I'm just back from the school. They want a home-built telepresence robot, ten a year, for pupils who are ill at home. The child drives it round the classroom, sees and hears through it, and appears on its screen.

It runs at 1 m/s on level indoor floors and over bevelled door sills up to 13 mm, quietly enough for a lesson. To pass between desks it may be 400 mm wide, 500 mm long and 1.1 m high. One adult carries it, by whatever sticks up, so 15 kg at most. It must stay upright when switched off.

A charge lasts six hours and is renewed overnight. While plugged in it must not drive, though calls go on. With a flat battery it must still roll by hand.

It needs a stop button that works without software. When that is pressed, or commands cease, the robot stands within 0.5 m from full speed. It should sense obstacles ahead, behind and on both sides.

The screen's centre belongs 0.7 to 0.9 m up and the lens 0.85 to 1.1 m. The driver must look 90° to either side without the picture tipping. Between chairs he must also see the floor within 100 mm of the robot's front. Someone in the room may change over between the two.

Expect 100 N on the screen when it meets a table's edge, 200 N from a hand on the computer, 100 N on the stop button, and 50 N on whatever keeps leads out of the wheels.

The school supplies this equipment:
- mini PC, 115 mm square and 38 high, 19 V, M3 holes 95 mm apart
- 12-inch USB monitor, 260 x 179 mm, VESA 75
- speakerphone, 120 mm across, 1/4-20 thread
- USB webcam, 39 mm base, 1/4-20 thread, panning 140° each way and tilting 75° up and 70° down
- USB modem stick

# The design

**Upright with the power off**

The stop button and the flat battery settle the layout. A two-wheeled balancer is short and nimble, but it must drive to stay up, so the stop button would drop it. I put two driven wheels in front and swivel casters behind. One central caster would do on paper. With wheels 270 mm apart and the mass centre an estimated 75 mm behind the axle, it leaves 100 mm, measured sideways, to the tipping line at each side. Two casters, 236 mm apart, leave about 131 mm, so I take two.

I plan on 13 kg, or 128 N. With the casters trailing 293 mm behind the axle, they carry 128 × 75/293 = 33 N and the driven wheels 48 N each. A 13 mm sill under a 165 mm wheel asks 48 N × 44.5 mm = 2.1 Nm, even if its edge is square. Pushing both casters up a 45° bevel asks 33 N, or 1.4 Nm a wheel. Geared motors could give that, but they bring gear noise into a lesson and need separate wheels and hubs. Hoverboard hub motors come complete with tyre, bearings and Hall sensors, have no gears, and give 5 Nm rated and 12 Nm peak. At 1 m/s they turn at only 116 rpm.

The hub's axle stands still. It lies in a milled aluminium seat under a 6 mm clamp plate that bears on its flat. Four M5 screws at 2.5 Nm press with about 10 kN. Over half the flat's width, 5.3 mm, that resists some 53 Nm, against the motor's 12.

The deck's underside is 62 mm above the floor. A 75 mm caster wheel doesn't fit there, so I use 50 mm ones, bolted rigidly.

**One board as chassis and bumper**

For ten robots a year nothing justifies a mould or a press tool. The deck is 15 mm edge-glued pine, routed in one piece, and takes a wood screw wherever a unit needs one. It is 340 mm wide, narrows to 216 between the wheels, and runs out in front of them as a bumper. At the rear it reaches past the battery and the casters. Pine blocks cover the axle clamps and carry the PC, with the motor controller in the gap between them. Boxes, holders and skids are printed in PETG. Sheet metal is laser-cut.

**A knock at screen height**

The monitor's centre is 817 mm up. A wooden post would do, but a square tube also hides the leads. The worst section of the mast is at its upper through-bolt, 290 mm up. There 100 N × 527 mm meets a section modulus of 630 mm³, which gives 84 MPa. That suits 22 × 1.5 mm tube in 6063-T6, which yields at about 170. A 15 mm tube with the same wall and hole would see 227 MPa and bend.

The mast stands between two 12 mm MDF boards. Four bolts beside it draw the boards together over nylon spacers, so they are squeezed and not bent. Two M5 bolts go through the mast itself, so the robot can be lifted by it. Four angle brackets of 4 mm steel hold the boards to the deck. I estimate up to 280 N in one deck bolt and 140 of 235 MPa in a bracket, both still to be tested. A wide washer spreads 280 N over 153 mm², or 1.8 MPa on the pine.

**Two views from one camera**

A level shelf pans correctly, but the camera's own base keeps the floor nearer than about 0.55 m ahead of the bumper out of the picture's middle. A shelf leaning 45° forward shows the floor from about 25 mm ahead. It pans on a cone, though: turned 90°, the picture looks 30° up. Neither fixed shelf meets the brief, so the shelf turns on a friction hinge between two stops, level and 45°.

The hinge's M4 bolt draws two printed cheeks onto a 20 mm knuckle through a wave washer. With about 187 N on each face, friction gives 2 × 0.25 × 187 N × 4.5 mm = 0.42 Nm. The 125 g on the shelf ask about 0.02 Nm under braking.

**Stopping without software**

The button cuts the coil of a stop relay. That takes the supply from the motor controller and lays a 1.5 ohm resistor across it, so the motors brake themselves. One stop turns ½ × 13 kg × (1 m/s)² = 6.5 J into heat, which is nothing for a 60 W resistor. The charge socket's break contact is in the same coil circuit, so a plug in it holds the drives off while the PC stays on. A red freewheel switch behind the upright opens the brake loop for wheeling by hand. It needs no supply, and the drives stay off until it is set back.

If commands cease, the controller brakes at 2.6 m/s² after 0.1 s. That takes 0.10 + 0.19 = 0.29 m. It counts from the last command on the serial lead, so the PC and the sensor board must fall silent within 0.2 s of losing the driver. Their programs have yet to show that.

The battery is a 36 V, 12 Ah pack of 432 Wh. Six hours at 60 W take 360 Wh. A 2 A charger refills it in about six hours.

**Leads**

Motor leads leave through the hollow axles and a channel under the blocks. Monitor and camera leads run inside the mast, through two grommets. A printed guard keeps the PC's plugs and leads away from the right wheel. At the sensor board the ranger, serial and sense leads have four, three and five poles, so two kinds can't be swapped.

**Building and servicing**

Pods, casters, skids, seats and wheels go on the bare deck first, then the motor controller, the blocks, and the upright with its mast. The electrical units, PC, guard and tray follow, then the head, and the battery and the fuses last. Once its plugs are out, four screws free the PC from the blocks. The battery lifts out once its strap is off and one plug is pulled.

**What holds and what doesn't**

The model that follows still lacks two rangers at table height, a lead guard on the left and the label that warns of ramps. They hold up its release.

- **Size:** met. It is 340 mm wide and 450 long. It is 964 mm high with the shelf leaning, and about 990 with it level and the head tilted.
- **Mass and carrying:** 13 kg by estimate, to be weighed. The mast is the place to lift it. Whether the monitor, speakerphone and camera also bear its 128 N isn't shown: each must be tried, and whatever gives needs a stronger mount or a handle that is grasped first.
- **Upright when off, no driving on charge, rolling by hand:** met by the layout and the circuit.
- **Speed:** met. 1 m/s takes 116 of the motors' 480 rpm, and gaining speed at 1.5 m/s² asks 13 kg × 1.5 m/s² × 0.0825 m / 2 = 0.8 Nm a wheel, of 5 rated.
- **Sills:** the torque is enough square on, where each driven wheel asks 2.1 Nm. But at a steep edge the tyres need a friction of 44.5/69.5 = 0.64, so to be tested. On a slant one caster unloads a driven wheel, and I expect the robot to need a run of 0.3 m/s. From a standstill it may stick there, so this stays open: either the casters go on a rocking beam, or the school accepts the run, which I have yet to ask.
- **Noise and running time:** to be tested. The pack's energy covers the six hours at 60 W until it has faded to 360/432 = 83%; then it must be replaced.
- **Overnight charge:** met if the PC is off; calls slow it down.
- **Stopping:** 0.29 m once commands cease at the motor controller. I estimate 0.4 m on the button, to be tested.
- **Sensing:** met near the floor, missed at table height. Six ultrasonic rangers look ahead, to both sides and behind, at 50 to 90 mm height. They don't see table tops, so the driver must. Two more, ahead and behind at table height, must stop it there. Their places on the mast, their sockets and inputs at the sensor board and the way of their leads have to be worked out. Whether they catch a thin table edge met on a slant, or a corner in front of the screen's side, is to be tested.
- **Screen and lens heights:** met, at 817 mm and about 950 to 970 mm.
- **Views:** both met, but not at once, and the driver can't change over himself.
- **Knock on the screen:** the mast holds. The printed holder and the foot are to be tested. Staying upright counts as missed until a test shows otherwise: a steady 34 N backwards at the monitor (128 N × 218/817) tips it over its trailing casters, and 28 N just after reversing. With the casters 70 mm further forward, under the battery, 23 N and 17 N would do it. The 100 N expected is far more, so the high rangers must keep it off tables.
- **Hand on the PC:** met, at its front edge by the skids. More than 48 mm ahead of the axle (128 N × 75/200), on the front 15 mm of the PC, 200 N tips the robot forwards. Two skids under the bumper's front edge catch it after 9° and then carry (200 N × 73 − 128 N × 62)/108 = 62 N. They stand 18 mm above the floor, clear of a 13 mm sill. The feet hold: even all 200 N on one foot, with 4.5 mm of overhang, bend its 16 x 13.4 mm section to only about 2 MPa.
- **Stop button:** met. 100 N in the middle of a 40 mm span, on the 12 mm of 7 mm lid left beside the button, give about 10 MPa, where PETG bears about 45.
- **Lead guard:** missed on the left, to be tested at 50 N on the right. The right guard's front edge stands nearly upright, about 10 mm ahead of the power plug; an edge that slopes back would cover that plug and the foremost USB plug only in part. On the left, the PC's one USB lead passes about 17 mm from the tyre with no guard, and the converter's supply lead about 10 mm. That side needs its own guard, not a mirrored one: its shape and fixing have to be worked out so that it clears the switch box and leaves the stop button free.

Two weaknesses remain. There is no parking brake, so a stopped robot creeps on a ramp, at an estimated 0.4 m/s on 1:12. Brakes don't fit in the 1.5 mm between hub and axle block, and the brief asks for level floors only. So the robot must be kept off ramps, and a label on the monitor's back and the driver's instructions must say so; the label isn't in the model yet. And with its wheels held, about 12 N forwards at the monitor tips it (128 N × 75/817). The skids catch that too. Tipped by 9°, the robot rests on them 108 mm ahead of the axle, with its mass centre 62 mm behind, and bears a steady 128 N × 170/824 = 26 N; how hard a sudden push it bears is to be tested. Braking would need about 4.5 m/s² to do the same.

design.py (build123d, millimetres) builds the pieces and their assembly, and ends with product, the parts list, where each made piece names the folder of its shop programs. Its other words: bodies: what moves as one, the first standing still; joins: how the copies of a body hold; joints: a tree, each at 0 in the pose drawn; stops: copies that meet at the end of a range; rolls: how it runs on the floor; cables: drawn only; order: each copy with the way it comes from, and how far; show: about six seconds of the product at work; along: threaded on before the wire is fixed; yearly: how many are made in a year; spec: the ratings, loads, sizes and flows of such a product; drives: what moves each axis; tools: tool points with their payload. Part 1 of 4:

FILE: design.py
"""IPCAR telepresence robot: two hub motors and two casters under a pine deck, and a mast with speakerphone, monitor and gimbal camera."""

from functools import cache
from math import acos, copysign, cos, radians, sin, tan

from build123d import *


SIDES = (-1, 1)
CUTTER_R = 3.5  # inside corners of routed wood
PILOT = 2.1  # for 3 mm screws in wood
CLEAR_M2, CLEAR_M3, CLEAR_M4, CLEAR_M5, CLEAR_TRIPOD = 2.4, 3.4, 4.5, 5.5, 6.8
SMALL_PILOT, SHELF_PILOT = 1.9, 2.5  # for 2.2 and 2.9 mm screws in plastic
TRIPOD, TRIPOD_PITCH = 6.35, 1.27  # 1/4-20 UNC tripod thread
SPEAKER_SCREW_L, CAMERA_SCREW_L = 15.9, 9.5  # 5/8 and 3/8 inch; the second stands 4.5 out of its shelf, as ISO 1222 asks
WASHER_D, WASHER_T = 15, 1.2  # DIN 9021 M5
SMALL_WASHER_T, WAVE_T = 0.8, 0.5  # ISO 7089 M4; DIN 137 M4 and M5, pressed flat
PLUG_GRIP = 0.04  # by which a plug is wider than its socket
FIT = 0.2  # a side, round what sits in a routed or printed pocket
LEAD_IN, WIDE_LEAD_IN = 0.5, 0.8  # chamfers in metal, and in wood and prints
SEAM_W, SEAM_DEPTH = 0.6, 0.4

# Deck, an edge-glued pine panel; y = 0 is the axle
DECK_Z, DECK_T = 62, 15
DECK_TOP = DECK_Z + DECK_T
DECK_HALF, NECK_HALF, BAY_HALF = 170, 108, 90
DECK_FRONT, DECK_REAR, REAR_R = -130, 320, 60  # the rear end reaches past the battery and the casters
BUMPER_R = -DECK_FRONT - BAY_HALF
LEAD_HOLE_D, LEAD_HOLE_AT = 12, (58, 90)

# Axle blocks and the clamps that they cover
BLOCK_W, BLOCK_T, BLOCK_FRONT, BLOCK_REAR = 56, 22, -66, 70
BLOCK_DRAW = 0.6  # under the blocks, so that their bolts squeeze the seats
BLOCK_X, BLOCK_Z = NECK_HALF - BLOCK_W / 2, DECK_TOP + BLOCK_DRAW
BLOCK_TOP = BLOCK_Z + BLOCK_T
BLOCK_BOLTS = [(x, y) for y in (-37, 37) for x in (-13, 13)]
SEAT_W, SEAT_L, SEAT_H, SEAT_R, SEAT_SUNK = 46, 88, 16.5, 4, 6
CLAMP_L, CLAMP_T = 42, 6
CLAMP_SCREWS = [(x, y) for y in (-13, 13) for x in (-13, 13)]
CHANNEL_W, CHANNEL_ROOM = 18, 1  # round the axle and its leads

# Hub motor, a hoverboard wheel that is bought complete; z runs outward from the middle of the tyre
TYRE_D, TYRE_W, TREAD_BLOCKS, GROOVE_W, GROOVE_DEPTH = 165, 40, 24, 1.4, 2.8
CROWN_DROP, SHOULDER_R, RIB_NARROW, RIB_WIDE = 9, 5, 4, 7
WHEEL_X, AXLE_Z = 135, TYRE_D / 2
RIM_R, RIM_HALF, FLANGE_R, FLANGE_T = 64, 17, 67, 3
CAP_FOOT_R, CAP_R, CAP_Z = 55, 48, 31
SPOKES, SPOKE_W, SPOKE_START, SPOKE_DEPTH = 5, 14, 28, 2
SHELL_BORE_R, SHELL_FLOOR = 56, 16
DISH_IN_R, DISH_OUT_R, DISH_Z = 21, 48.5, 24  # room for the windings
COVER_SCREWS, COVER_SCREW_R, COVER_TAP, COVER_DRILL = 6, 60, 9, 12
SPIGOT_H, SPIGOT_PLAY, COVER_BOSS_R, COVER_CONE_R, LIP_R, LIP_T = 2, 0.08, 21, 30, 13, 1.5
INNER_BEARING, INNER_BEARING_Z = (17, 35, 10, 22.8), -24  # 6003: bore, outside, width, inner ring
OUTER_BEARING, OUTER_BEARING_Z = (12, 32, 10, 18.4), 17  # 6201
RELIEF_D, RELIEF_DEPTH = 26, 1
JOURNAL_PLAY = 0.012  # g6: the inner rings stand still and slide on the axle
END_FLOAT = 0.2  # behind the outer bearing, so that the cover's screws can't load the balls
RING_IN_R, RING_L = 53, 25
MAGNETS, MAGNET_T, MAGNET_L, MAGNET_ARC = 30, 2.5, 24, 11.6
TEETH, STATOR_R, STATOR_BORE_R, STATOR_Z = 27, 50, 30, (-7, 15)
YOKE_R, SHOE_R, TOOTH_W, SLOT_MOUTH = 35, 48, 4.4, 2
COIL_R, COIL_W, COIL_OVER, LINK_R = (36, 47), 8, 4, (33, 38)
HALL_R, HALL_ARC, HALL_T = (38.5, 49.5), 110, 1.6
CARRIER_RIM_R, CARRIER_LIP_R, CARRIER_LIP_T = 26, 32, 2
WINDOWS, WINDOW_R, WINDOW_W, WINDOW_ARC = 3, 20, 10, 64
STUB_D, STUB_PLAY, STUB_END, FLAT_HEIGHT = 16, 0.05, -78, 6  # hoverboard axle with one flat
FLAT_END = BLOCK_X + SEAT_W / 2 - WHEEL_X
COLLAR_D, COLLAR_END, HUB_SEAT_D, STEP_D, AXLE_TIP = 21, 1, 18, 16, 26.5
AXLE_BORE_D, AXLE_BORE_END, EXIT_L, EXIT_Z = 8, -2, 11.5, -6.25  # way for the leads
KEY_W, KEY_L, KEY_Z, KEYSEAT, KEYWAY = 6, 10, 8.5, 3.5, 2.8  # DIN 6885 A 6 x 6 x 10
BUSH_WALL, BUSH_L, BUSH_FOOT = 0.6, 8, 6  # rubber bushes round the leads

# Casters, the largest that fit under the deck, bolted straight to it: they take bevelled sills up to 13 mm, square on
CASTER_X, CASTER_Y, CASTER_HOLES = 118, 273, 34
CASTER_PLATE, CASTER_T, CASTER_WHEEL_D, CASTER_WHEEL_W, CASTER_TRAIL = 48, 2, 50, 18, 20
RACE_D, KINGPIN_D, CASTER_PIN_D = 30, 8, 6
CASTER_BOLTS = [(s * CASTER_X + a * CASTER_HOLES / 2, CASTER_Y + b * CASTER_HOLES / 2) for s in SIDES for a in SIDES for b in SIDES]

# Skids under the bumper, which catch the robot when it tips forwards; they end 18 above the floor, clear of a 13 mm sill
SKID_X, SKID_Y, SKID_W, SKID_H, SKID_EAR_X, SKID_EAR_D = 88, -112, 16, DECK_Z - 18, 17, 10
SKID_HEAD, SKID_SOLE = 14, 8  # half its length, at the deck and at the floor

# Upright, backing board and mast
MDF_T, UPRIGHT_Y, UPRIGHT_H, UPRIGHT_FOOT_W, UPRIGHT_TOP_W, BACKING_W = 12, 105, 238, 224, 178, 80
MAST, MAST_WALL, MAST_TOP = 22, 1.5, 890
MAST_FRONT = UPRIGHT_Y + MDF_T
MAST_Y, MAST_REAR = MAST_FRONT + MAST / 2, MAST_FRONT + MAST
BOARD_CORNER_R = 3
MAST_GROOVE = 2
BACKING_REAR = MAST_REAR - MAST_GROOVE + MDF_T
MAST_BOLTS = [(x, z) for z in (187, 278) for x in (-29, 29)]
SPACER_L = MAST - MAST_GROOVE  # on the mast bolts, so that the boards are squeezed and not bent
MAST_FOOT_BOLTS, HEAD_POCKET_DEPTH = [(0, 135), (0, 290)], 3.5  # through mast and backing board
NOTCH_X, NOTCH_W, NOTCH_H = 52, 20, 16  # ways for leads under the upright
TENON_W, TENON_H, TENON_CHAMFER = 2 * NOTCH_X - NOTCH_W, 5, 2
NUT_POCKET_D, NUT_POCKET_DEPTH = 13, 6
GROMMET_Z, GROMMET_HOLE, GROMMET_BORE = (452, 800), 14, 11
ACCESS_D = 12  # lets the speakerphone's screw through to the mast's front wall
BRACKET_W, BRACKET_LEG, BRACKET_T, BRACKET_R = 22, 30, 4, 4
BRACKET_HOLES = [(-5, 12.5), (5, 23)]
BRACKET_FOOT_HOLES = [(5.5, 13), (-5.5, 24.5)]  # M5 through the deck, a wide washer apart
FRONT_BRACKET_X = 78
REAR_BRACKET_X = 27

# Ultrasonic rangers, their bar and their pods
RANGER_W, RANGER_H, PCB_T, CAN_D, CAN_L, CAN_X, RANGER_Z = 45, 20, 1.6, 16, 12, 14, 12.5
RANGER_SCREWS = [(-20.5, 8), (20.5, 8)]
CAN_LEAD_IN = 0.4
RANGER_ROOM = RANGER_W + 2 * FIT  # its walls keep the nuts from turning
CELL_W, CELL_H, PRINT_WALL, ROOF_T = 50, 26, 2, 2.4
BAR_FRONT, BAR_REAR, BAR_REAR_HALF, BAR_WALL = -123, -67, 90, 8
WING_ROOT, WING_ANGLE = (54, -121), 22
RECESS_REAR, TAB_REAR, TAB_T, LINTEL_H = -98, -103, 3, 6
WING_TIP_R, BAR_SEAMS = 2, (1.5, 20)  # the seams cross the roof, behind each ranger's face
BAR_SCREWS = [(s * 39, -111) for s in SIDES]
BAR_MOUTH_W, BAR_MOUTH_H = 100, 20
POD_WALL, POD_DEPTH, POD_TOE, POD_SCREW_X = 5, 13, 9, 12
POD_SCREW_Y = (POD_WALL + POD_DEPTH) / 2
SIDE_POD_X, LEFT_POD_Y = 159, 171
RIGHT_POD_Y, REAR_POD_Y = 122, DECK_REAR - 11
PH_PITCH, PH_GRIP = 2, 5  # JST PH
PH_POLES = RANGER_POLES, SERIAL_POLES, SENSE_POLES = 4, 3, 5  # each kind of lead has its own count, so that two kinds can't be swapped
PH_PLUG, PH3_PLUG, PH5_PLUG = ((poles * PH_PITCH + 0.6, 3.4, 7) for poles in PH_POLES)  # JST PHR-4, -3 and -5
PH_SOCKET, PH3_SOCKET, PH5_SOCKET = ((poles * PH_PITCH + 2, 4.8, 7) for poles in PH_POLES)  # JST S4B-, S3B- and S5B-PH-K
XH_PLUG, XH_SOCKET = (5.7, 4.1, 7), (7.4, 6.1, 11.5)  # JST XH, two poles

# Mini PC and what stands round it
PC_W, PC_H, PC_R, PC_Y, PC_Z, PC_HOLES = 115, 38, 12, -5.5, 113, 47.5
PC_PANEL_T, GRILLE_W, GRILLE_H, GRILLE_T, GRILLE_PITCH = 8, 84, 28, 0.6, 3
PC_USB_Y, PC_USB_Z, PC_FRONT_USB_Y, PC_DC_AT = (-35, -2, 11, 30), 136, -31, (-46, 122)
USB_TONGUE, USB_BODY, USB_RELIEF = (8.3, 2.5, 6), (11, 6, 15), 7  # USB type C
DC_BARREL_D, DC_BARREL_L, DC_PLUG_L = 5.5, 9, 24  # 5.5 x 2.5 barrel plug
FOOT_W, FOOT_REACH, FOOT_POST, EAR_T, REAR_FOOT_ANGLE = 16, 25.5, 14, 4, 40
GUARD_X, GUARD_T, GUARD_LIP_W, GUARD_LIP_T, GUARD_LIP_FOOT, GUARD_LIP_R, GUARD_TAB_W = NECK_HALF, 4, 12, 3, 26, 7, 12
GUARD_ARCH = [(-64, 0, 0), (-58, 56, 14), (38, 57, 80), (100, 22, 25)]  # y, height over the block, radius
GUARD_SCREWS = [(91, -54, BLOCK_TOP), (97, 94, DECK_TOP)]  # the first is clear of the lip above it
GUSSET_T, GUSSET_H = 3, 19
SWITCH_X, SWITCH_W, SWITCH_L, SWITCH_H, SWITCH_FLOOR = -85, 42, 58, 27, 3
LID_T, LID_CORE_T, LID_POST, ROCKER_PANEL, EAR_RIB = 4, 7, 8, 3, 7  # the lid is thicker between the walls, against a blow on the stop button
LID_SCREWS = [(a * 17, b * 25) for a in SIDES for b in SIDES]
LID_VENT_AT, LID_VENT_D = (-16.5, 3), 2
ROCKER_Y, ROCKER_BODY, ROCKER_BEZEL, BUTTON_Y, BUTTON_D = 12, (21, 14), (24, 18), -12, 19
ROCKER_CUTOUT = [size + FIT for size in ROCKER_BODY]
ROCKER_DEPTH, ROCKER_BOOT, BUTTON_THREAD, BUTTON_BODY = 11, (14, 8, 6), 12, (17, 21)  # both switches come with their leads
SWITCH_HOLE_X, SWITCH_HOLE_D, SWITCH_HOLE_Z = (8, -10), (9, 4.5), 110  # for the rocker's and the button's leads, threaded before their contacts are clicked into the plugs
FUSE_X, FUSE_Y, FUSE_SIZE, FUSE_EARS = -117, 135, (16, 28, 17), [(s * 13, -s * 9) for s in SIDES]
BLADE_FUSE, FUSE_SUNK = (5.1, 19.1, 18.5), 12  # ISO 8820-3 type C

# Motor controller on its heat plate, under the PC
DRIVER_Y, HEAT_PLATE, HEAT_PLATE_T = 9, (90, 140), 4
DRIVER_Z = DECK_TOP + HEAT_PLATE_T
HEAT_PLATE_SCREWS = [(a * 40, b * 63) for a in SIDES for b in SIDES]
DRIVER_BOARD, TRANSISTOR_H, TRANSISTOR_TAB, TAB_HOLE = (76, 104), 4.5, 1.3, 3.7  # TO-220
TRANSISTOR_X, TRANSISTOR_Y = range(-30, 31, 12), 59
INSULATOR, INSULATOR_Y = (74, 20, 0.3), 54.5  # the tabs are live: a pad parts each row from the plate
TAB_BUSH_BORE, TAB_BUSH_SHANK, TAB_BUSH_FLANGE = 3.05, (3.6, 1.5), (6.2, 1.2)  # and a shoulder bush each tab from its screw
TRANSISTORS = [(x, s * TRANSISTOR_Y) for s in SIDES for x in TRANSISTOR_X]
BUS_CAPS = [(s * x, 18) for s in SIDES for x in (19, 31)]
BUS_POSTS = [(30, 40), (18, 40)]  # plus and minus, where the controller's own supply lead is potted in
DRIVER_TOP = INSULATOR[2] + TRANSISTOR_H + PCB_T
MOTOR_SOCKET_X, MOTOR_PLUG, SERIAL_AT = 24, (14, 7, 16), (-16, 42)
START_AT, START_SOCKET = (-18, -43), (7.4, 5.8, 7)  # the controller's power button input, JST B2B-XH-A
START_LINK = [(1.25, 2), (1.25, 4), (4.5, 9.5), (4.5, 15.5)]  # half of the wire loop that bridges it, from the socket's mouth

# On the upright: converter, sensor controller, modem
CONVERTER_AT, CONVERTER_SIZE, CONVERTER_FLANGE = (-64, 158), (38, 97, 14), 3
CONVERTER_SCREWS = [(-15, 44.5), (15, -44.5)]
CONVERTER_LUG, CONVERTER_LUG_Y = (6, 12), -38
TERMINAL_AT, TERMINAL_SIZE, TERMINAL_PITCH = (3, 40), (28, 10, 10), 7
CASE_AT, CASE_SIZE = (4, 135), (52, 72, 25)
CASE_VENT_X, CASE_VENT_W, CASE_VENT_Z = (-23, -11), 1.2, (7, 13, 19)
BASE_T, BOARD_LIFT, BASE_SCREWS, CASE_SCREWS = 3, 8.5, [(0, -20), (0, 20)], [(8, 4.5), (22, 4.5)]
BOARD_SIZE, BOARD_HOLE_D = (46, 66), 2.7
BOARD_SCREWS = [(a * 19.5, b * 29.5) for a in SIDES for b in SIDES]
BOARD_SOCKETS = [(-11, -33, 270), (0, -33, 270), (11, -33, 270), (-23, -18, 180), (-23, -7, 180), (23, -18, 0), (-23, 3, 180), (23, -6, 0)]  # mouth and its bearing: six rangers, serial lead, sense lead
NANO_SIZE, NANO_Y, NANO_LIFT, NANO_USB_Z = (18, 43.2), 11.4, 2.5, 5.9  # Arduino Nano
MODEM_X, MODEM_Z, MODEM_SIZE = 62, 274, (24, 65, 11)
MODEM_GRIP, MODEM_LAMP = (4, 7, 10), 50
CLIP_Z, CLIP_H, CLIP_W, CLIP_T, CLIP_SCREW_X = 301, 25, 49, 3, 20
CLIP_DRAW = 0.4  # under the ears, so that the screws draw the clip onto the modem
TIE_AT, TIE_D, TIE_BORE, TIE_L, TIE_LOOP_R, TIE_WIRE = (50, 205), 18, 9.6, 24, 8, 2.6
TAG_W, TAG_L, TAG_T, TAG_LEAD_D = 11, 15, 0.3, 3.5

# Battery
BATTERY_X, BATTERY_FRONT, BATTERY_SIZE, BATTERY_LID = 100, 121, (76, 150, 142), 15
BATTERY_Y = BATTERY_FRONT + BATTERY_SIZE[1] / 2
GLAND_Y, GLAND_SIZE, GLAND_Z = 60, (5, 16, 12), 2  # where the pack's lead leaves it; a notch in the tray takes it one way round only
TRAY_FLOOR, TRAY_RIM, TRAY_WALL = 5, 9, 3
SHIELD_H, SHIELD_RIB, SHIELD_RIB_X = 135, 10, (-15, 10, 24)  # covers the pack's rear end; the ribs pass the caster's bolts
TRAY_SCREWS, TRAY_SUNK = [(x, y) for x in (-10, 28) for y in (-60, 38)], 1.5
TRAY_PLAY, MAT_T = 0.5, 1
STRAP_X, STRAP_W, STRAP_T, STRAP_ROOM, STRAP_SLIDE = -27, 16, 1.4, 2, 24.5  # it slides on from the left as a loose loop
BATTERY_TOP = DECK_TOP + TRAY_FLOOR + MAT_T + BATTERY_SIZE[2]

# Power board, which hangs in its box behind the upright; a socket is its mouth and the mouth's bearing
POWER_AT, POWER_BOARD, POWER_LIFT, POWER_H, POWER_GAP = (-36, 218), (100, 66), 5, 30, 1
POWER_SCREWS, POWER_HOLE_D, POWER_POST = [(a * 46, b * 29) for a in SIDES for b in SIDES], 3.2, 7
POWER_EARS, POWER_EAR_D = [(-59, -15), (59, 29)], 10
POWER_VENTS, POWER_VENT = [(x, -9) for x in range(-10, 36, 6)], (2, 32)
RELAYS, RELAY_SIZE = [(-29, -1), (17.5, -1)], (32, 27.5, 20)  # main relay, stop relay
BYPASS_AT, BYPASS_SIZE = (-6, -1), (12.7, 29, 15.7)  # the relay that bridges the thermistor
THERMISTOR_AT, THERMISTOR, THERMISTOR_PITCH = (0, -19), (15, 5), 7.5
MAIN_FUSE_AT, MAIN_FUSE_HOLDER, FUSE_WINDOW = (22, 24), (6, 20, 17.5), (24, 14)
BATTERY_SOCKET, DRIVE_SOCKET, CONVERTER_SOCKET = (53, 12, 0), (50, -12, 0), (-16.5, -33, 270)
BRAKE_SOCKET = (19.5, -35, 270)
SWITCH_SOCKETS, SENSE_SOCKET, CHARGE_SOCKET = [(-37.5, -35, 270), (-28.5, -35, 270)], (35, -35, 270), (-35, 36, 90)
XT60, XT30, XT_WALL = (15.6, 8.2, 7.5, 7.2), (10.2, 5.2, 6, 5), 0.8  # Amass XT60 and XT30: width, height, depth mated, pitch
VH_HEADER, VH_PLUG_L, VH_PITCH, VH_POST, VH_KEY = (15.8, 8.5, 6.5), 13, 3.96, (1.14, 7), (8, 1.4)  # JST VH, four poles
VH_POLES = [(k - 1.5) * VH_PITCH for k in range(4)]
BATTERY_PLUG_L, DRIVE_PLUG_L, CONVERTER_PLUG_L = 16, 22, 18  # with their sheaths
JACK_SIZE, JACK_AXIS = (9, 11, 14.4), 6.5  # for a 5.5 x 2.1 barrel plug
# The large pins of these parts, by hole: to the left of a socket's mouth and behind it, or from a part's middle
SOCKET_PINS = {BATTERY_SOCKET: (2.7, [(s * XT60[3] / 2, 16.4) for s in (1, -1)]), DRIVE_SOCKET: (2.7, [(s * XT60[3] / 2, 7.65) for s in SIDES]),
               CONVERTER_SOCKET: (1.9, [(s * XT30[3] / 2, 8.05) for s in (1, -1)]), CHARGE_SOCKET: (1.6, [(0, 13.7), (0, 7.7), (4.7, 10.7)]),
               BRAKE_SOCKET: (1.7, [(pole, 11.5) for pole in VH_POLES])}
RELAY_PINS = 1.6, [(3.26, 9.4), (13.4, -8.4), (5.8, -8.4)]
BYPASS_PINS = 1.3, [(s * 3.75, y) for y in (12.1, -7.9, -12.9) for s in SIDES]
HOLDER_PINS, HOLDER_PEG = (1.4, [(a * x, b * 1.25) for x in (6.4, 2.9) for a in SIDES for b in (1, -1)]), 2.4

# Brake resistor and freewheel switch, on a bracket behind the upright: a flange on the board, a web for the resistor, a shelf for the switch
BRAKE_AT, BRAKE_T, BRAKE_R, BRAKE_CORNER_R = (-82, 125), ROCKER_PANEL, 4, 5
BRAKE_FLANGE, BRAKE_WEB, BRAKE_H, BRAKE_RELIEF = 38, 55, 155, 10
BRAKE_SCREWS, BRAKE_PILOT_DEPTH = [(x, z) for z in (10, 125) for x in (14, 31)], 9.5
FREEWHEEL_AT, RESISTOR_AT = (21, 32), (32, 62)  # on the shelf, and on the web
RESISTOR_SIZE, RESISTOR_BACK, RESISTOR_BODY_L, RESISTOR_EAR_T = (40, 115, 20), 30, 82, 1.5
RESISTOR_HOLES, RESISTOR_LEAD_AT = [(0, s * 50) for s in SIDES], (-9, 13)  # a lead leaves each end

# Speakerphone, monitor and camera
HOLDER_WEB = 8
HOLDER_FRONT = MAST_FRONT - HOLDER_WEB
SPEAKER_D, SPEAKER_T, SPEAKER_Z, SPEAKER_SEAM, SPEAKER_RING, SPEAKER_PORT = 120, 32, 421, 15, (23, 31.5), 10
SPEAKER_HOLDER_Z, SPEAKER_HOLDER_W, SPEAKER_BOLT_Z = (337, 440), 33, 347
MONITOR_SIZE, MONITOR_Z, MONITOR_R, BEZEL, CHIN, GLASS_T, MONITOR_PORT_Z = (260, 179, 9), 816.5, 4, 1.5, 10, 1, 756
MONITOR_FOOT_X, MONITOR_FOOT = 104, (18, 6, 1.2)
VESA = [(a * 37.5, b * 37.5) for a in SIDES for b in SIDES]  # VESA 75
VESA_PLATE, VESA_T, MONITOR_BOLT_Z = 95, 4, (735, 850)
MONITOR_HOLDER_Z, MONITOR_HOLDER_W, MONITOR_HOLDER_CHAMFER = (721, 864), 28, (1.6, 4)
MONITOR_PLUG, MONITOR_PLUG_R, MONITOR_PLUG_RIM = (12, 18, 8), 3.5, 1.5
LEAN, SHELF_AT, SHELF_W, SHELF_T, SHELF_SPAN = 45, (130, 917), 44, 5, (-20, 48)
SHELF_SCREWS = [(-17.5, 25), (17.5, 25)]
# The shelf turns on a friction hinge between two stops: level, where the camera pans about the vertical, and leaning, where it sees the bumper
PIVOT_AT, KNUCKLE_W, KNUCKLE_R, LEDGE_REACH = (10, -14), 20, 8, 15  # the pivot from the camera's foot, the level stop's end from the pivot
FORK_BAR, FORK_H, FORK_CHEEK, FORK_PLAY = (21, 34), 11, 3, 0.1  # the pivot bolt draws both cheeks through their play onto the knuckle
FORK_W, FORK_R = KNUCKLE_W + 2 * (FORK_PLAY + FORK_CHEEK), -PIVOT_AT[1] - SHELF_T
MAST_CAP_Z, MAST_CAP_WALL, MAST_CAP_BOLT_Z, MAST_CAP_ROOF = 868, 3, 879, 14
MAST_CAP_W, MAST_CAP_BORE, JAW_SLIT, RIB_D, RIB_X = MAST + 2 * MAST_CAP_WALL, MAST - 0.04, 1.2, 2, 7  # its bolt draws two jaws onto the mast, and ribs take up the play fore and aft
CAMERA_BASE, CAMERA_BASE_H, CAMERA_BASE_R, TURNTABLE_D, TURNTABLE_T, LIGHT_ARC, LIGHT_W = 39, 22, 11, 32, 2, 90, 1.5
CAMERA_SHOULDER = [(CAMERA_BASE, CAMERA_BASE_R, 6), (38.4, 13, 2.5), (35.6, 17.5, 0)]  # width, corner radius, depth under the top
TILT_Z, BARREL_D, BARREL_X, HEAD_X, HEAD_H, HEAD_L, LENS_W = 43, 19, (12, 21.5), (-14.5, 11.7), 23, 26, 22
ARM_POST, ARM_X, ARM_BLEND, BARREL_CAP, CAMERA_PLUG_L = (5, 10), 15, 1.5, 2.2, 32
GIMBAL_GAP, GIMBAL_ROOM, SPINDLE_D, CAMERA_PORT_Z = 0.3, (16.4, 7.5), 4, 12

UP, DOWN, LEFT, RIGHT, FRONT, REAR = (0, 0, 1), (0, 0, -1), (-1, 0, 0), (1, 0, 0), (0, -1, 0), (0, 1, 0)
ON_END = (Align.CENTER, Align.CENTER, Align.MIN)
CUT = Mode.SUBTRACT


# ---------------------------------------------------------------- features

def facing(point, way, x=None):
    """A place whose z points along way."""
    return Location(Plane(point, x_dir=x or (REAR if abs(way[0]) > 0.9 else RIGHT), z_dir=way))


def around(middle, size):
    return middle - size / 2, middle + size / 2


def block(x, y, z, mode=Mode.ADD):
    with Locations((min(x), min(y), min(z))):
        Box(abs(x[1] - x[0]), abs(y[1] - y[0]), abs(z[1] - z[0]), align=Align.MIN, mode=mode)


def pad(w, h, r, z, at=(0, 0), mode=Mode.ADD):
    with BuildSketch(Plane.XY.offset(z[0])) as outline:
        with Locations(at):
            RectangleRounded(w, h, r)
    extrude(outline.sketch, z[1] - z[0], mode=mode)


def rounds(points, d, z, mode=Mode.ADD):
    with Locations(*[(x, y, z[0]) for x, y in points]):
        Cylinder(d / 2, z[1] - z[0], align=ON_END, mode=mode)


def bore(point, way, d, depth, mode=CUT):
    with Locations(facing(point, way)):
        Cylinder(d / 2, depth, align=ON_END, mode=mode)


def turned(profile, mode=Mode.ADD):
    with BuildSketch(Plane.XZ) as section:
        Polygon(*profile, align=None)
    revolve(section.sketch, Axis.Z, mode=mode)


def prism(outline, plane, span, mode=Mode.ADD):
    with BuildSketch(plane.offset(span[0])) as section:
        Polygon(*outline, align=None)
    extrude(section.sketch, span[1] - span[0], dir=plane.z_dir, mode=mode)


def sunk_holes(points, top, depth, d=CLEAR_M3, head=6.2):
    with Locations(*[(x, y, top) for x, y in points]):
        CounterSinkHole(d / 2, head / 2, depth, 90)


def flared_mouth(w, h, z, way):
    """The lead-in of a rectangular socket that opens up (way 1) or down (-1) at z."""
    with BuildSketch(Plane.XY.offset(z - way * WIDE_LEAD_IN)) as throat:
        Rectangle(w, h)
    with BuildSketch(Plane.XY.offset(z)) as mouth:
        Rectangle(w + 2 * WIDE_LEAD_IN, h + 2 * WIDE_LEAD_IN)
    loft([throat.sketch.face(), mouth.sketch.face()], ruled=True, mode=CUT)


def flared_slot(middle, w, floor, mouth):
    """The section of a slot with a lead-in on both sides."""
    throat = mouth - WIDE_LEAD_IN * (1 if mouth > floor else -1)
    side = [(w / 2, floor), (w / 2, throat), (w / 2 + WIDE_LEAD_IN, mouth)]
    return [(middle + x, z) for x, z in side] + [(middle - x, z) for x, z in side[::-1]]


def corner(sketch, x, y):
    return sketch.vertices().sort_by_distance((x, y, 0))[0]


def polar(r, angle):
    return r * cos(radians(angle)), r * sin(radians(angle))


def shifted(points, by):
    return [(x + by[0], y + by[1]) for x, y in points]


def snug(size):
    return size[0] - PLUG_GRIP, size[1] - PLUG_GRIP, size[2]


def usb_port(place):
    with Locations(place), Locations((0, 0, -USB_TONGUE[2])):
        Box(*snug(USB_TONGUE), align=ON_END, mode=CUT)


def jst_socket(place, plug=PH_PLUG, socket=PH_SOCKET):
    """A keyed socket whose mouth lies at place."""
    with Locations(place), Locations((0, 0, -socket[2])):
        Box(*socket, align=ON_END)
    with Locations(place), Locations((0, 0, -PH_GRIP)):
        Box(*snug(plug), align=ON_END, mode=CUT)
        with Locations((0, plug[1] / 2, 0)):
            Box(3, 2, PH_GRIP, align=ON_END, mode=CUT)


def behind(socket, left, back):
    x, y, bearing = socket
    return shifted(shifted([(x, y)], polar(left, bearing + 90)), polar(-back, bearing))[0]


def on_board(socket, height):
    """The mouth of a socket that lies on a board."""
    x, y, bearing = socket
    return facing((x, y, PCB_T + height / 2), (*polar(1, bearing), 0), (*polar(1, bearing + 90), 0))


# ---------------------------------------------------------------- places

WHEELS = [facing((s * WHEEL_X, 0, AXLE_Z), (s, 0, 0), UP) for s in SIDES]
SEATS = [Pos(s * BLOCK_X, 0, DECK_TOP - SEAT_SUNK) for s in SIDES]
CASTERS = [Pos(s * CASTER_X, CASTER_Y, DECK_Z) for s in SIDES]
CASTER_AXLE = (0, CASTER_TRAIL, CASTER_WHEEL_D / 2 - DECK_Z)
SKIDS = [Pos(s * SKID_X, SKID_Y, DECK_Z) * Rot(180, 0, 0) for s in SIDES]
SKID_SCREWS = [skid * Pos(s * SKID_EAR_X, 0, EAR_T) for skid in SKIDS for s in SIDES]
DECK_BOLTS = [p for s in SIDES for p in shifted(BLOCK_BOLTS, (s * BLOCK_X, 0))]
BRACKETS = [Pos(s * FRONT_BRACKET_X, UPRIGHT_Y, DECK_TOP) * Rot(0, 0, 180) for s in SIDES] + [Pos(s * REAR_BRACKET_X, BACKING_REAR, DECK_TOP) for s in SIDES]
BRACKET_FEET = [bracket * Pos(x, y, BRACKET_T) for bracket in BRACKETS for x, y in BRACKET_FOOT_HOLES]
WING_RUN, WING_RISE = polar(CELL_W, WING_ANGLE)
CELLS = [facing((s * (WING_ROOT[0] + WING_RUN / 2), WING_ROOT[1] + WING_RISE / 2, RANGER_Z) if s else (0, BAR_FRONT, RANGER_Z),
                (*polar(1, s * WING_ANGLE - 90), 0), (*polar(1, s * WING_ANGLE), 0)) for s in (-1, 0, 1)]
POD_CELL = facing((0, 0, RANGER_Z), FRONT)
PODS = [Pos(-SIDE_POD_X, LEFT_POD_Y, DECK_TOP) * Rot(0, 0, -90), Pos(0, REAR_POD_Y, DECK_TOP) * Rot(0, 0, 180), Pos(SIDE_POD_X, RIGHT_POD_Y, DECK_Z) * Rot(180, 0, 90)]
POD_SCREWS = [pod * Pos(s * POD_SCREW_X, POD_SCREW_Y, ROOF_T) for pod in PODS for s in SIDES]
RANGER_FACES = [(Pos(0, 0, DECK_TOP) * cell, BAR_WALL) for cell in CELLS] + [(pod * POD_CELL, POD_WALL) for pod in PODS]
RANGERS = [face * Pos(0, 0, -wall) for face, wall in RANGER_FACES]
FEET = [Pos(s * PC_HOLES, PC_Y + e * PC_HOLES, BLOCK_TOP) * Rot(0, 0, 90 - s * (90 - REAR_FOOT_ANGLE * (e > 0))) for s in SIDES for e in SIDES]
FOOT_SCREWS = [foot * Pos(FOOT_REACH, 0, EAR_T) for foot in FEET]
DRIVER = Pos(0, DRIVER_Y, DRIVER_Z)
MOTOR_MOUTHS = [facing((s * MOTOR_SOCKET_X, -DRIVER_Y, DRIVER_TOP + 5), (s, 0, 0), (0, s, 0)) for s in SIDES]
SERIAL_MOUTH = Pos(*SERIAL_AT, DRIVER_TOP + PH_SOCKET[2])
START_MOUTH = Pos(*START_AT, DRIVER_TOP + START_SOCKET[2])
RANGER_MOUTH = Pos(0, 0, -PCB_T - PH_SOCKET[2]) * Rot(180, 0, 0)
SWITCH_LID = Pos(SWITCH_X, 0, BLOCK_TOP + SWITCH_H)
CONVERTER, CASE, CLIP, MODEM = (facing((x, UPRIGHT_Y, z), FRONT) for x, z in (CONVERTER_AT, CASE_AT, (MODEM_X, CLIP_Z), (MODEM_X, MODEM_Z)))
BOARD = CASE * Pos(0, 0, BOARD_LIFT)
BOARD_MOUTHS = [BOARD * on_board(socket, PH_SOCKET[1]) for socket in BOARD_SOCKETS]
*RANGER_SOCKETS, SERIAL_SOCKET, STOP_SOCKET = BOARD_MOUTHS
NANO_PORT = facing((0, NANO_SIZE[1] / 2 + 1.5, NANO_USB_Z), REAR)
NANO_SOCKET = BOARD * Pos(0, NANO_Y, PCB_T) * NANO_PORT
TRAY = Pos(BATTERY_X, BATTERY_Y, DECK_TOP)
PACK = TRAY * Pos(0, 0, TRAY_FLOOR + MAT_T)
POWER_BOX = Pos(*POWER_AT, DECK_TOP)
POWER = POWER_BOX * Pos(0, 0, POWER_LIFT)
BATTERY_MOUTH, CONVERTER_MOUTH = POWER * on_board(BATTERY_SOCKET, XT60[1]), POWER * on_board(CONVERTER_SOCKET, XT30[1])
DRIVE_MOUTH = POWER * on_board(DRIVE_SOCKET, XT60[1]) * Rot(0, 0, 180)
SWITCH_MOUTHS, SENSE_MOUTH = [POWER * on_board(socket, XH_SOCKET[1]) for socket in SWITCH_SOCKETS], POWER * on_board(SENSE_SOCKET, PH5_SOCKET[1])
BRAKE_MOUTH = POWER * on_board(BRAKE_SOCKET, VH_HEADER[1])
BRAKE = Pos(BRAKE_AT[0], MAST_FRONT, BRAKE_AT[1])
RESISTOR, FREEWHEEL = BRAKE * facing((BRAKE_T, *RESISTOR_AT), RIGHT), BRAKE * Pos(*FREEWHEEL_AT, BRAKE_H) * Rot(0, 0, 90)
MAIN_FUSE = POWER * Pos(*MAIN_FUSE_AT, PCB_T) * Rot(0, 0, 90)
PC = Pos(0, PC_Y, PC_Z)
PC_PORTS = [facing((PC_W / 2, y - PC_Y, PC_USB_Z - PC_Z), RIGHT) for y in PC_USB_Y] + [facing((-PC_W / 2, PC_FRONT_USB_Y - PC_Y, PC_USB_Z - PC_Z), LEFT)]
SPEAKER, MONITOR = (facing((0, HOLDER_FRONT, z), FRONT) for z in (SPEAKER_Z, MONITOR_Z))
SPEAKER_SOCKET = facing((0, SPEAKER_D / 2 - 1, SPEAKER_PORT), REAR)
MONITOR_SOCKET = facing((-MONITOR_SIZE[0] / 2, MONITOR_PORT_Z - MONITOR_Z, MONITOR_SIZE[2] / 2), LEFT)
CAMERA = Pos(0, *SHELF_AT) * Rot(LEAN, 0, 0)
PIVOT = CAMERA * Pos(0, *PIVOT_AT)
CAMERA_SOCKET = facing((0, CAMERA_BASE / 2, CAMERA_PORT_Z), REAR)
HEAD = CAMERA * Pos(0, 0, TILT_Z) * Rot(90 - LEAN, 0, 0)
PAN_MOTOR, TILT_MOTOR = Pos(0, 0, CAMERA_BASE_H), facing((BARREL_X[0], 0, TILT_Z), LEFT)


def plan(places):
    return [(round(p.position.X, 3), round(p.position.Y, 3)) for p in places]


# Holes in the wood, by diameter
DECK_HOLES = {
    PILOT: BAR_SCREWS + plan(POD_SCREWS) + shifted(HEAT_PLATE_SCREWS, (0, DRIVER_Y)) + shifted(TRAY_SCREWS, (BATTERY_X, BATTERY_Y))
    + shifted(FUSE_EARS, (FUSE_X, FUSE_Y)) + shifted(POWER_EARS, POWER_AT) + [GUARD_SCREWS[1][:2]] + plan(SKID_SCREWS),
    CLEAR_M5: DECK_BOLTS + CASTER_BOLTS + plan(BRACKET_FEET),
    LEAD_HOLE_D: [LEAD_HOLE_AT],
}
BLOCK_HOLES = {
    -1: {PILOT: shifted(plan(FOOT_SCREWS[:2]), (BLOCK_X, 0)), CLEAR_M5: BLOCK_BOLTS},
    1: {PILOT: shifted(plan(FOOT_SCREWS[2:]) + [GUARD_SCREWS[0][:2]], (-BLOCK_X, 0)), CLEAR_M5: BLOCK_BOLTS},
}
UPRIGHT_HOLES = {
    PILOT: shifted(shifted(CONVERTER_SCREWS, CONVERTER_AT) + shifted(BASE_SCREWS, CASE_AT) + [(MODEM_X + s * CLIP_SCREW_X, CLIP_Z) for s in SIDES], (0, -DECK_TOP)),
    CLEAR_M4: [(s * FRONT_BRACKET_X - x, z) for s in SIDES for x, z in BRACKET_HOLES],
    CLEAR_M5: shifted(MAST_BOLTS, (0, -DECK_TOP)),
}
BRAKE_PILOTS = shifted(shifted(BRAKE_SCREWS, BRAKE_AT), (0, -DECK_TOP))
BACKING_HOLES = {CLEAR_M4: [(s * REAR_BRACKET_X + x, z) for s in SIDES for x, z in BRACKET_HOLES], CLEAR_M5: shifted(MAST_BOLTS + MAST_FOOT_BOLTS, (0, -DECK_TOP))}
UPRIGHT_POCKETS = {NUT_POCKET_DEPTH: UPRIGHT_HOLES[CLEAR_M4], HEAD_POCKET_DEPTH: shifted(MAST_FOOT_BOLTS, (0, -DECK_TOP))}
MORTISE_Y, MORTISE = UPRIGHT_Y + MDF_T / 2, (TENON_W + 2 * FIT, MDF_T + 2 * FIT, TENON_H + 0.5)
MORTISE_ENDS = [(s * (MORTISE[0] / 2 - CUTTER_R), MORTISE_Y) for s in SIDES]  # run out to free the tenon's corners
MAST_CROSS_Z = (SPEAKER_BOLT_Z, *MONITOR_BOLT_Z, MAST_CAP_BOLT_Z)


# ---------------------------------------------------------------- wood

def deck_outline():
    with BuildSketch() as outline:
        with Locations((0, (DECK_FRONT + DECK_REAR) / 2)):
            Rectangle(2 * DECK_HALF, DECK_REAR - DECK_FRONT)
        fillet(outline.vertices().group_by(Axis.Y)[0], BUMPER_R)
        fillet(outline.vertices().group_by(Axis.Y)[-1], REAR_R)
        with Locations(*[(s * (NECK_HALF + DECK_HALF / 2), 0) for s in SIDES]):
            RectangleRounded(DECK_HALF, 2 * BAY_HALF, CUTTER_R, mode=CUT)
    return outline.sketch


def make_deck():
    with BuildPart() as deck:
        extrude(deck_outline(), DECK_T)
        for s in SIDES:
            pad(SEAT_W + 2 * FIT, SEAT_L + 2 * FIT, CUTTER_R, (DECK_T - SEAT_SUNK, DECK_T), (s * BLOCK_X, 0), CUT)
            block((s * BLOCK_X, s * NECK_HALF), around(0, CHANNEL_W), (AXLE_Z - STUB_D / 2 - CHANNEL_ROOM - DECK_Z, DECK_T), CUT)
        prism(flared_slot(MORTISE_Y, MORTISE[1], DECK_T - MORTISE[2], DECK_T), Plane.YZ, around(0, MORTISE[0] - 2 * CUTTER_R), CUT)
        with BuildSketch(Plane.XY.offset(DECK_T)):
            with Locations(*MORTISE_ENDS):
                SlotCenterToCenter(MORTISE[1], 2 * CUTTER_R, rotation=90)
        extrude(amount=-MORTISE[2], mode=CUT)
        for d, points in DECK_HOLES.items():
            rounds(points, d, (0, DECK_T), CUT)
    return deck.part


def block_outline():
    with BuildSketch() as outline:
        with Locations((0, (BLOCK_FRONT + BLOCK_REAR) / 2)):
            Rectangle(BLOCK_W, BLOCK_REAR - BLOCK_FRONT)
    return outline.sketch


# Width, length and depth of the pockets for seat and clamp plate, and the channel's depth
BLOCK_POCKETS = [(SEAT_W + 2 * FIT, SEAT_L + 2 * FIT, SEAT_H - SEAT_SUNK - BLOCK_DRAW), (SEAT_W + 2 * FIT, CLAMP_L + 2, AXLE_Z + FLAT_HEIGHT + CLAMP_T + 0.5 - BLOCK_Z)]
BLOCK_CHANNEL = AXLE_Z + STUB_D / 2 + CHANNEL_ROOM - BLOCK_Z


def axle_block(side):
    with BuildPart() as wood:
        extrude(block_outline(), BLOCK_T)
        for w, length, depth in BLOCK_POCKETS:
            pad(w, length, CUTTER_R, (0, depth), mode=CUT)
        block(around(0, BLOCK_W), around(0, CHANNEL_W), (0, BLOCK_CHANNEL), CUT)
        for d, points in BLOCK_HOLES[side].items():
            rounds(points, d, (0, BLOCK_T), CUT)
    return wood.part

def make_left_block():
    return axle_block(-1)


def make_right_block():
    return axle_block(1)


def upright_outline():
    with BuildSketch() as outline:
        Polygon((-UPRIGHT_FOOT_W / 2, 0), (UPRIGHT_FOOT_W / 2, 0), (UPRIGHT_TOP_W / 2, UPRIGHT_H), (-UPRIGHT_TOP_W / 2, UPRIGHT_H), align=None)
        fillet(outline.vertices().group_by(Axis.Y)[-1], BOARD_CORNER_R)
        with Locations(*[(s * NOTCH_X, 0) for s in SIDES]):
            RectangleRounded(NOTCH_W, 2 * NOTCH_H, CUTTER_R + 1, mode=CUT)
        Rectangle(TENON_W, TENON_H, align=(Align.CENTER, Align.MAX))
        chamfer(outline.vertices().group_by(Axis.Y)[0], TENON_CHAMFER)
    return outline.sketch


def make_upright():
    with BuildPart() as upright:
        extrude(upright_outline(), MDF_T)
        for d, points in UPRIGHT_HOLES.items():
            rounds(points, d, (0, MDF_T), CUT)
        for depth, points in UPRIGHT_POCKETS.items():
            rounds(points, NUT_POCKET_D, (0, depth), CUT)
        rounds(BRAKE_PILOTS, PILOT, (0, BRAKE_PILOT_DEPTH), CUT)
    return upright.part


def backing_outline():
    with BuildSketch() as outline:
        Rectangle(BACKING_W, UPRIGHT_H, align=(Align.CENTER, Align.MIN))
        fillet(outline.vertices().group_by(Axis.Y)[-1], BOARD_CORNER_R)
    return outline.sketch


def make_backing_board():
    with BuildPart() as backing:
        extrude(backing_outline(), MDF_T)
        prism(flared_slot(0, MAST + 2 * FIT, MDF_T - MAST_GROOVE, MDF_T), Plane.XZ, (-UPRIGHT_H, 0), CUT)
        for d, points in BACKING_HOLES.items():
            rounds(points, d, (0, MDF_T), CUT)
    return backing.part


# ---------------------------------------------------------------- metal of the chassis

def make_mast():
    with BuildPart() as mast:
        with BuildSketch():
            Rectangle(MAST, MAST)
            Rectangle(MAST - 2 * MAST_WALL, MAST - 2 * MAST_WALL, mode=CUT)
        extrude(amount=MAST_TOP - DECK_TOP)
        for z in MAST_CROSS_Z:
            bore((-MAST / 2, 0, z - DECK_TOP), RIGHT, CLEAR_M4, MAST)
        for x, z in MAST_FOOT_BOLTS:
            bore((x, MAST / 2, z - DECK_TOP), FRONT, CLEAR_M5, MAST)
        bore((0, MAST / 2, SPEAKER_Z - DECK_TOP), FRONT, CLEAR_TRIPOD, MAST)
        bore((0, MAST / 2, SPEAKER_Z - DECK_TOP), FRONT, ACCESS_D, MAST / 2)
        for z in GROMMET_Z:
            bore((0, MAST / 2, z - DECK_TOP), FRONT, GROMMET_HOLE, MAST / 2)
    return mast.part


def bent_section(a, b, t, r):
    """Sheet with one square bend: legs a along x and b along y."""
    with BuildSketch() as section:
        Polygon((0, 0), (a, 0), (a, t), (t, t), (t, b), (0, b), align=None)
        fillet(corner(section, t, t), r)
        fillet(corner(section, 0, 0), r + t)
    return section.sketch


def make_angle_bracket():
    section = bent_section(BRACKET_LEG, BRACKET_LEG, BRACKET_T, BRACKET_R)
    with BuildPart() as bracket:
        extrude(Plane.YZ.offset(-BRACKET_W / 2) * section, BRACKET_W, dir=RIGHT)
        rounds(BRACKET_FOOT_HOLES, CLEAR_M5, (0, BRACKET_T), CUT)
        for x, z in BRACKET_HOLES:
            bore((x, 0, z), REAR, CLEAR_M4, BRACKET_T)
    return bracket.part


def make_brake_bracket():
    flange, shelf = (bent_section(BRAKE_FLANGE, leg, BRAKE_T, BRAKE_R) for leg in (BRAKE_WEB, BRAKE_H))
    with BuildPart() as bracket:
        extrude(flange, BRAKE_H - BRAKE_RELIEF, dir=UP)
        extrude(Plane((0, BRAKE_RELIEF, BRAKE_H), x_dir=RIGHT, z_dir=REAR) * shelf, BRAKE_WEB - BRAKE_RELIEF, dir=REAR)
        fillet(bracket.edges().filter_by(Axis.Z).group_by(Axis.X)[-1].group_by(Axis.Z)[-1], BRAKE_CORNER_R)
        block(around(FREEWHEEL_AT[0], ROCKER_CUTOUT[1]), around(FREEWHEEL_AT[1], ROCKER_CUTOUT[0]), (BRAKE_H - BRAKE_T, BRAKE_H), CUT)
        for y, z in shifted(RESISTOR_HOLES, RESISTOR_AT):
            bore((0, y, z), RIGHT, CLEAR_M4, BRAKE_T)
        with Locations(*[facing((x, BRAKE_T, z), REAR) for x, z in BRAKE_SCREWS]):
            CounterSinkHole(CLEAR_M3 / 2, WOOD_SINK / 2, BRAKE_T, 90)
    return bracket.part


SEAT_AXIS = AXLE_Z - DECK_TOP + SEAT_SUNK


def make_axle_seat():
    with BuildPart() as seat:
        pad(SEAT_W, SEAT_L, SEAT_R, (0, SEAT_H))
        chamfer(seat.edges().group_by(Axis.Z)[0] + seat.edges().group_by(Axis.Z)[-1], LEAD_IN)
        bore((-SEAT_W / 2, 0, SEAT_AXIS), RIGHT, STUB_D, SEAT_W)
        mouth = [(STUB_D / 2, SEAT_AXIS), (STUB_D / 2, SEAT_H - LEAD_IN), (STUB_D / 2 + LEAD_IN, SEAT_H)]
        prism(mouth + [(-y, z) for y, z in mouth[::-1]], Plane.YZ, around(0, SEAT_W), CUT)
        rounds(BLOCK_BOLTS, CLEAR_M5, (0, SEAT_H), CUT)
        rounds(CLAMP_SCREWS, 5, (0, SEAT_H), CUT)  # M5
    return seat.part


CLAMP_SINK = 11.2  # ISO 10642 M5


def make_clamp_plate():
    with BuildPart() as plate:
        pad(SEAT_W, CLAMP_L, SEAT_R, (0, CLAMP_T))
        sunk_holes(CLAMP_SCREWS, CLAMP_T, CLAMP_T, CLEAR_M5, CLAMP_SINK)
    return plate.part


WOOD_SINK = 6.2  # 3 mm wood screw


def make_heat_plate():
    with BuildPart() as plate:
        pad(*HEAT_PLATE, SEAT_R, (0, HEAT_PLATE_T))
        rounds(TRANSISTORS, 3, (0, HEAT_PLATE_T), CUT)  # M3
        sunk_holes(HEAT_PLATE_SCREWS, HEAT_PLATE_T, HEAT_PLATE_T, head=WOOD_SINK)
    return plate.part


# ---------------------------------------------------------------- hub motor

OUTER_SEAT_R, INNER_SEAT_R = OUTER_BEARING[1] / 2, INNER_BEARING[1] / 2
OUTER_SEAT_END = OUTER_BEARING_Z + OUTER_BEARING[2]
SHELL_RIM = [(RIM_R - LEAD_IN, -RIM_HALF), (RIM_R, LEAD_IN - RIM_HALF), (RIM_R, RIM_HALF), (FLANGE_R, RIM_HALF)]
SHELL_CAP = [(CAP_R - 2, CAP_Z), (CAP_R, CAP_Z - 1), (CAP_FOOT_R, RIM_HALF + FLANGE_T), (FLANGE_R - LEAD_IN, RIM_HALF + FLANGE_T), (FLANGE_R, RIM_HALF + FLANGE_T - LEAD_IN)]
SHELL_BORE = [(SHELL_BORE_R + LEAD_IN, -RIM_HALF), (SHELL_BORE_R, LEAD_IN - RIM_HALF), (SHELL_BORE_R, SHELL_FLOOR), (OUTER_SEAT_R + LEAD_IN, SHELL_FLOOR),
              (OUTER_SEAT_R, SHELL_FLOOR + LEAD_IN), (OUTER_SEAT_R, OUTER_SEAT_END), (RELIEF_D / 2, OUTER_SEAT_END)]
COVER_BOLTS = [polar(COVER_SCREW_R, k * 360 / COVER_SCREWS) for k in range(COVER_SCREWS)]


def make_hub_shell():
    with BuildPart() as shell:
        relief = OUTER_SEAT_END + RELIEF_DEPTH
        turned(SHELL_RIM + SHELL_CAP[::-1] + [(0, CAP_Z), (0, relief), (RELIEF_D / 2, relief)] + SHELL_BORE[::-1])
        turned([(DISH_IN_R, SHELL_FLOOR), (DISH_OUT_R, SHELL_FLOOR), (DISH_OUT_R, DISH_Z), (DISH_IN_R, DISH_Z)], CUT)
        rounds(COVER_BOLTS, 4, (-RIM_HALF, COVER_TAP - RIM_HALF), CUT)  # M4
        rounds(COVER_BOLTS, 3.3, (-RIM_HALF, COVER_DRILL - RIM_HALF), CUT)
        with BuildSketch(Plane.XY.offset(CAP_Z)):
            with PolarLocations((SPOKE_START + RIM_R) / 2, SPOKES):
                SlotCenterToCenter(RIM_R - SPOKE_START, SPOKE_W)
        extrude(amount=-SPOKE_DEPTH, mode=CUT)
    return shell.part


SPIGOT_R, SPIGOT_Z, COVER_Z, COVER_END = SHELL_BORE_R - SPIGOT_PLAY / 2, SPIGOT_H - RIM_HALF, -RIM_HALF - FLANGE_T, INNER_BEARING_Z - LIP_T
COVER_SPIGOT = [(SPIGOT_R - LEAD_IN, SPIGOT_Z), (SPIGOT_R, SPIGOT_Z - LEAD_IN), (SPIGOT_R, -RIM_HALF), (FLANGE_R, -RIM_HALF)]
COVER_BACK = [(COVER_BOSS_R, COVER_END), (COVER_CONE_R, COVER_Z), (FLANGE_R - LEAD_IN, COVER_Z), (FLANGE_R, COVER_Z + LEAD_IN)]
COVER_BORE = [(INNER_SEAT_R + LEAD_IN, SPIGOT_Z), (INNER_SEAT_R, SPIGOT_Z - LEAD_IN), (INNER_SEAT_R, INNER_BEARING_Z), (LIP_R, INNER_BEARING_Z)]


def make_hub_cover():
    with BuildPart() as cover:
        turned(COVER_SPIGOT + COVER_BACK[::-1] + [(LIP_R, COVER_END)] + COVER_BORE[::-1])
        rounds(COVER_BOLTS, CLEAR_M4, (COVER_Z, -RIM_HALF), CUT)
    return cover.part


def make_magnet_ring():
    return ring(2 * RING_IN_R, 2 * SHELL_BORE_R, RING_L)


def stepped(steps, way):
    """The outline of a shaft's steps (diameter, start, end), each with its lead-in, from the tip on."""
    return [p for d, start, end in steps for p in ((d / 2 - LEAD_IN, start), (d / 2, start + way * LEAD_IN), (d / 2, end))]


COLLAR_START, STEP_END = INNER_BEARING_Z + INNER_BEARING[2], OUTER_BEARING_Z - END_FLOAT
INNER_JOURNAL, OUTER_JOURNAL = (bearing[0] - JOURNAL_PLAY for bearing in (INNER_BEARING, OUTER_BEARING))
AXLE_STUB = stepped([(STUB_D - STUB_PLAY, STUB_END, COVER_END - 0.5)], 1) + [(INNER_JOURNAL / 2, COVER_END + 0.5), (INNER_JOURNAL / 2, COLLAR_START), (COLLAR_D / 2, COLLAR_START)]
AXLE_NOSE = stepped([(OUTER_JOURNAL, AXLE_TIP, STEP_END), (STEP_D, STEP_END, STATOR_Z[1]), (HUB_SEAT_D, STATOR_Z[1], COLLAR_END)], -1) + [(COLLAR_D / 2, COLLAR_END)]


def make_axle():
    with BuildPart() as axle:
        turned([(0, STUB_END)] + AXLE_STUB + AXLE_NOSE[::-1] + [(0, AXLE_TIP)])
        turned([(0, STUB_END), (AXLE_BORE_D / 2 + LEAD_IN, STUB_END), (AXLE_BORE_D / 2, STUB_END + LEAD_IN), (AXLE_BORE_D / 2, AXLE_BORE_END), (0, AXLE_BORE_END + AXLE_BORE_D / 2 * tan(radians(20)))], CUT)
        block((FLAT_HEIGHT, STUB_D), around(0, STUB_D), (STUB_END, FLAT_END), CUT)
        for z, length, w, floor in ((EXIT_Z, EXIT_L, AXLE_BORE_D, 0), (KEY_Z, KEY_L, KEY_W, HUB_SEAT_D / 2 - KEYSEAT)):
            with BuildSketch(Plane.YZ.offset(floor)):
                with Locations((0, z)):
                    SlotOverall(length, w, rotation=90)
            extrude(amount=COLLAR_D, mode=CUT)
    return axle.part


CARRIER_END = STATOR_Z[0] - CARRIER_LIP_T
CARRIER_SEAT = stepped([(2 * STATOR_BORE_R, STATOR_Z[1], STATOR_Z[0])], -1) + [(CARRIER_LIP_R, STATOR_Z[0])]
CARRIER_CUP = [(CARRIER_RIM_R + LEAD_IN, CARRIER_END), (CARRIER_RIM_R, CARRIER_END + LEAD_IN), (CARRIER_RIM_R, COLLAR_END), (HUB_SEAT_D / 2 + LEAD_IN, COLLAR_END), (HUB_SEAT_D / 2, COLLAR_END + LEAD_IN)]
WINDOW_ANGLES = [(k + 0.5) * 360 / WINDOWS for k in range(WINDOWS)]


def make_stator_carrier():
    with BuildPart() as carrier:
        turned(CARRIER_SEAT + [(CARRIER_LIP_R, CARRIER_END)] + CARRIER_CUP + [(HUB_SEAT_D / 2, STATOR_Z[1])])
        with BuildSketch(Plane.XY.offset(COLLAR_END)):
            for angle in WINDOW_ANGLES:
                with BuildLine(mode=Mode.PRIVATE) as middle:
                    CenterArc((0, 0), WINDOW_R, angle - WINDOW_ARC / 2, WINDOW_ARC)
                SlotArc(middle.line.edge(), WINDOW_W)
        extrude(amount=STATOR_Z[1] - COLLAR_END, dir=UP, mode=CUT)
        block((0, HUB_SEAT_D / 2 + KEYWAY), around(0, KEY_W), (COLLAR_END, STATOR_Z[1]), CUT)
    return carrier.part


def make_key():
    with BuildPart() as key:
        with BuildSketch(Plane.YZ):
            SlotOverall(KEY_L, KEY_W, rotation=90)
        extrude(amount=KEY_W)
    return key.part


def make_stub_bush():
    inside, outside = AXLE_BORE_D / 2 - BUSH_WALL, AXLE_BORE_D / 2
    with BuildPart() as bush:
        turned([(inside, BUSH_L), (outside, BUSH_L), (outside, 0), (outside + 1, 0), (outside + 1, -1), (inside, -1)])
    return bush.part


def make_slot_bush():
    with BuildPart() as bush:
        with BuildSketch(Plane.YZ):
            SlotOverall(EXIT_L, AXLE_BORE_D, rotation=90)
            SlotOverall(EXIT_L - 2 * BUSH_WALL, AXLE_BORE_D - 2 * BUSH_WALL, rotation=90, mode=CUT)
        extrude(amount=COLLAR_D / 2 - BUSH_FOOT)
    return bush.part


def make_stator():
    with BuildPart() as stator:
        with BuildSketch(Plane.XY.offset(STATOR_Z[0])):
            Circle(STATOR_R)
            Circle(SHOE_R, mode=CUT)
            with PolarLocations(STATOR_R, TEETH, 180 / TEETH):
                Rectangle(6, SLOT_MOUTH, mode=CUT)
            with PolarLocations((YOKE_R + SHOE_R) / 2, TEETH):
                Rectangle(SHOE_R - YOKE_R + 1, TOOTH_W)
            Circle(YOKE_R)
            Circle(STATOR_BORE_R, mode=CUT)
        extrude(amount=STATOR_Z[1] - STATOR_Z[0])
    return stator.part


WINDING_Z = STATOR_Z[0] - COIL_OVER
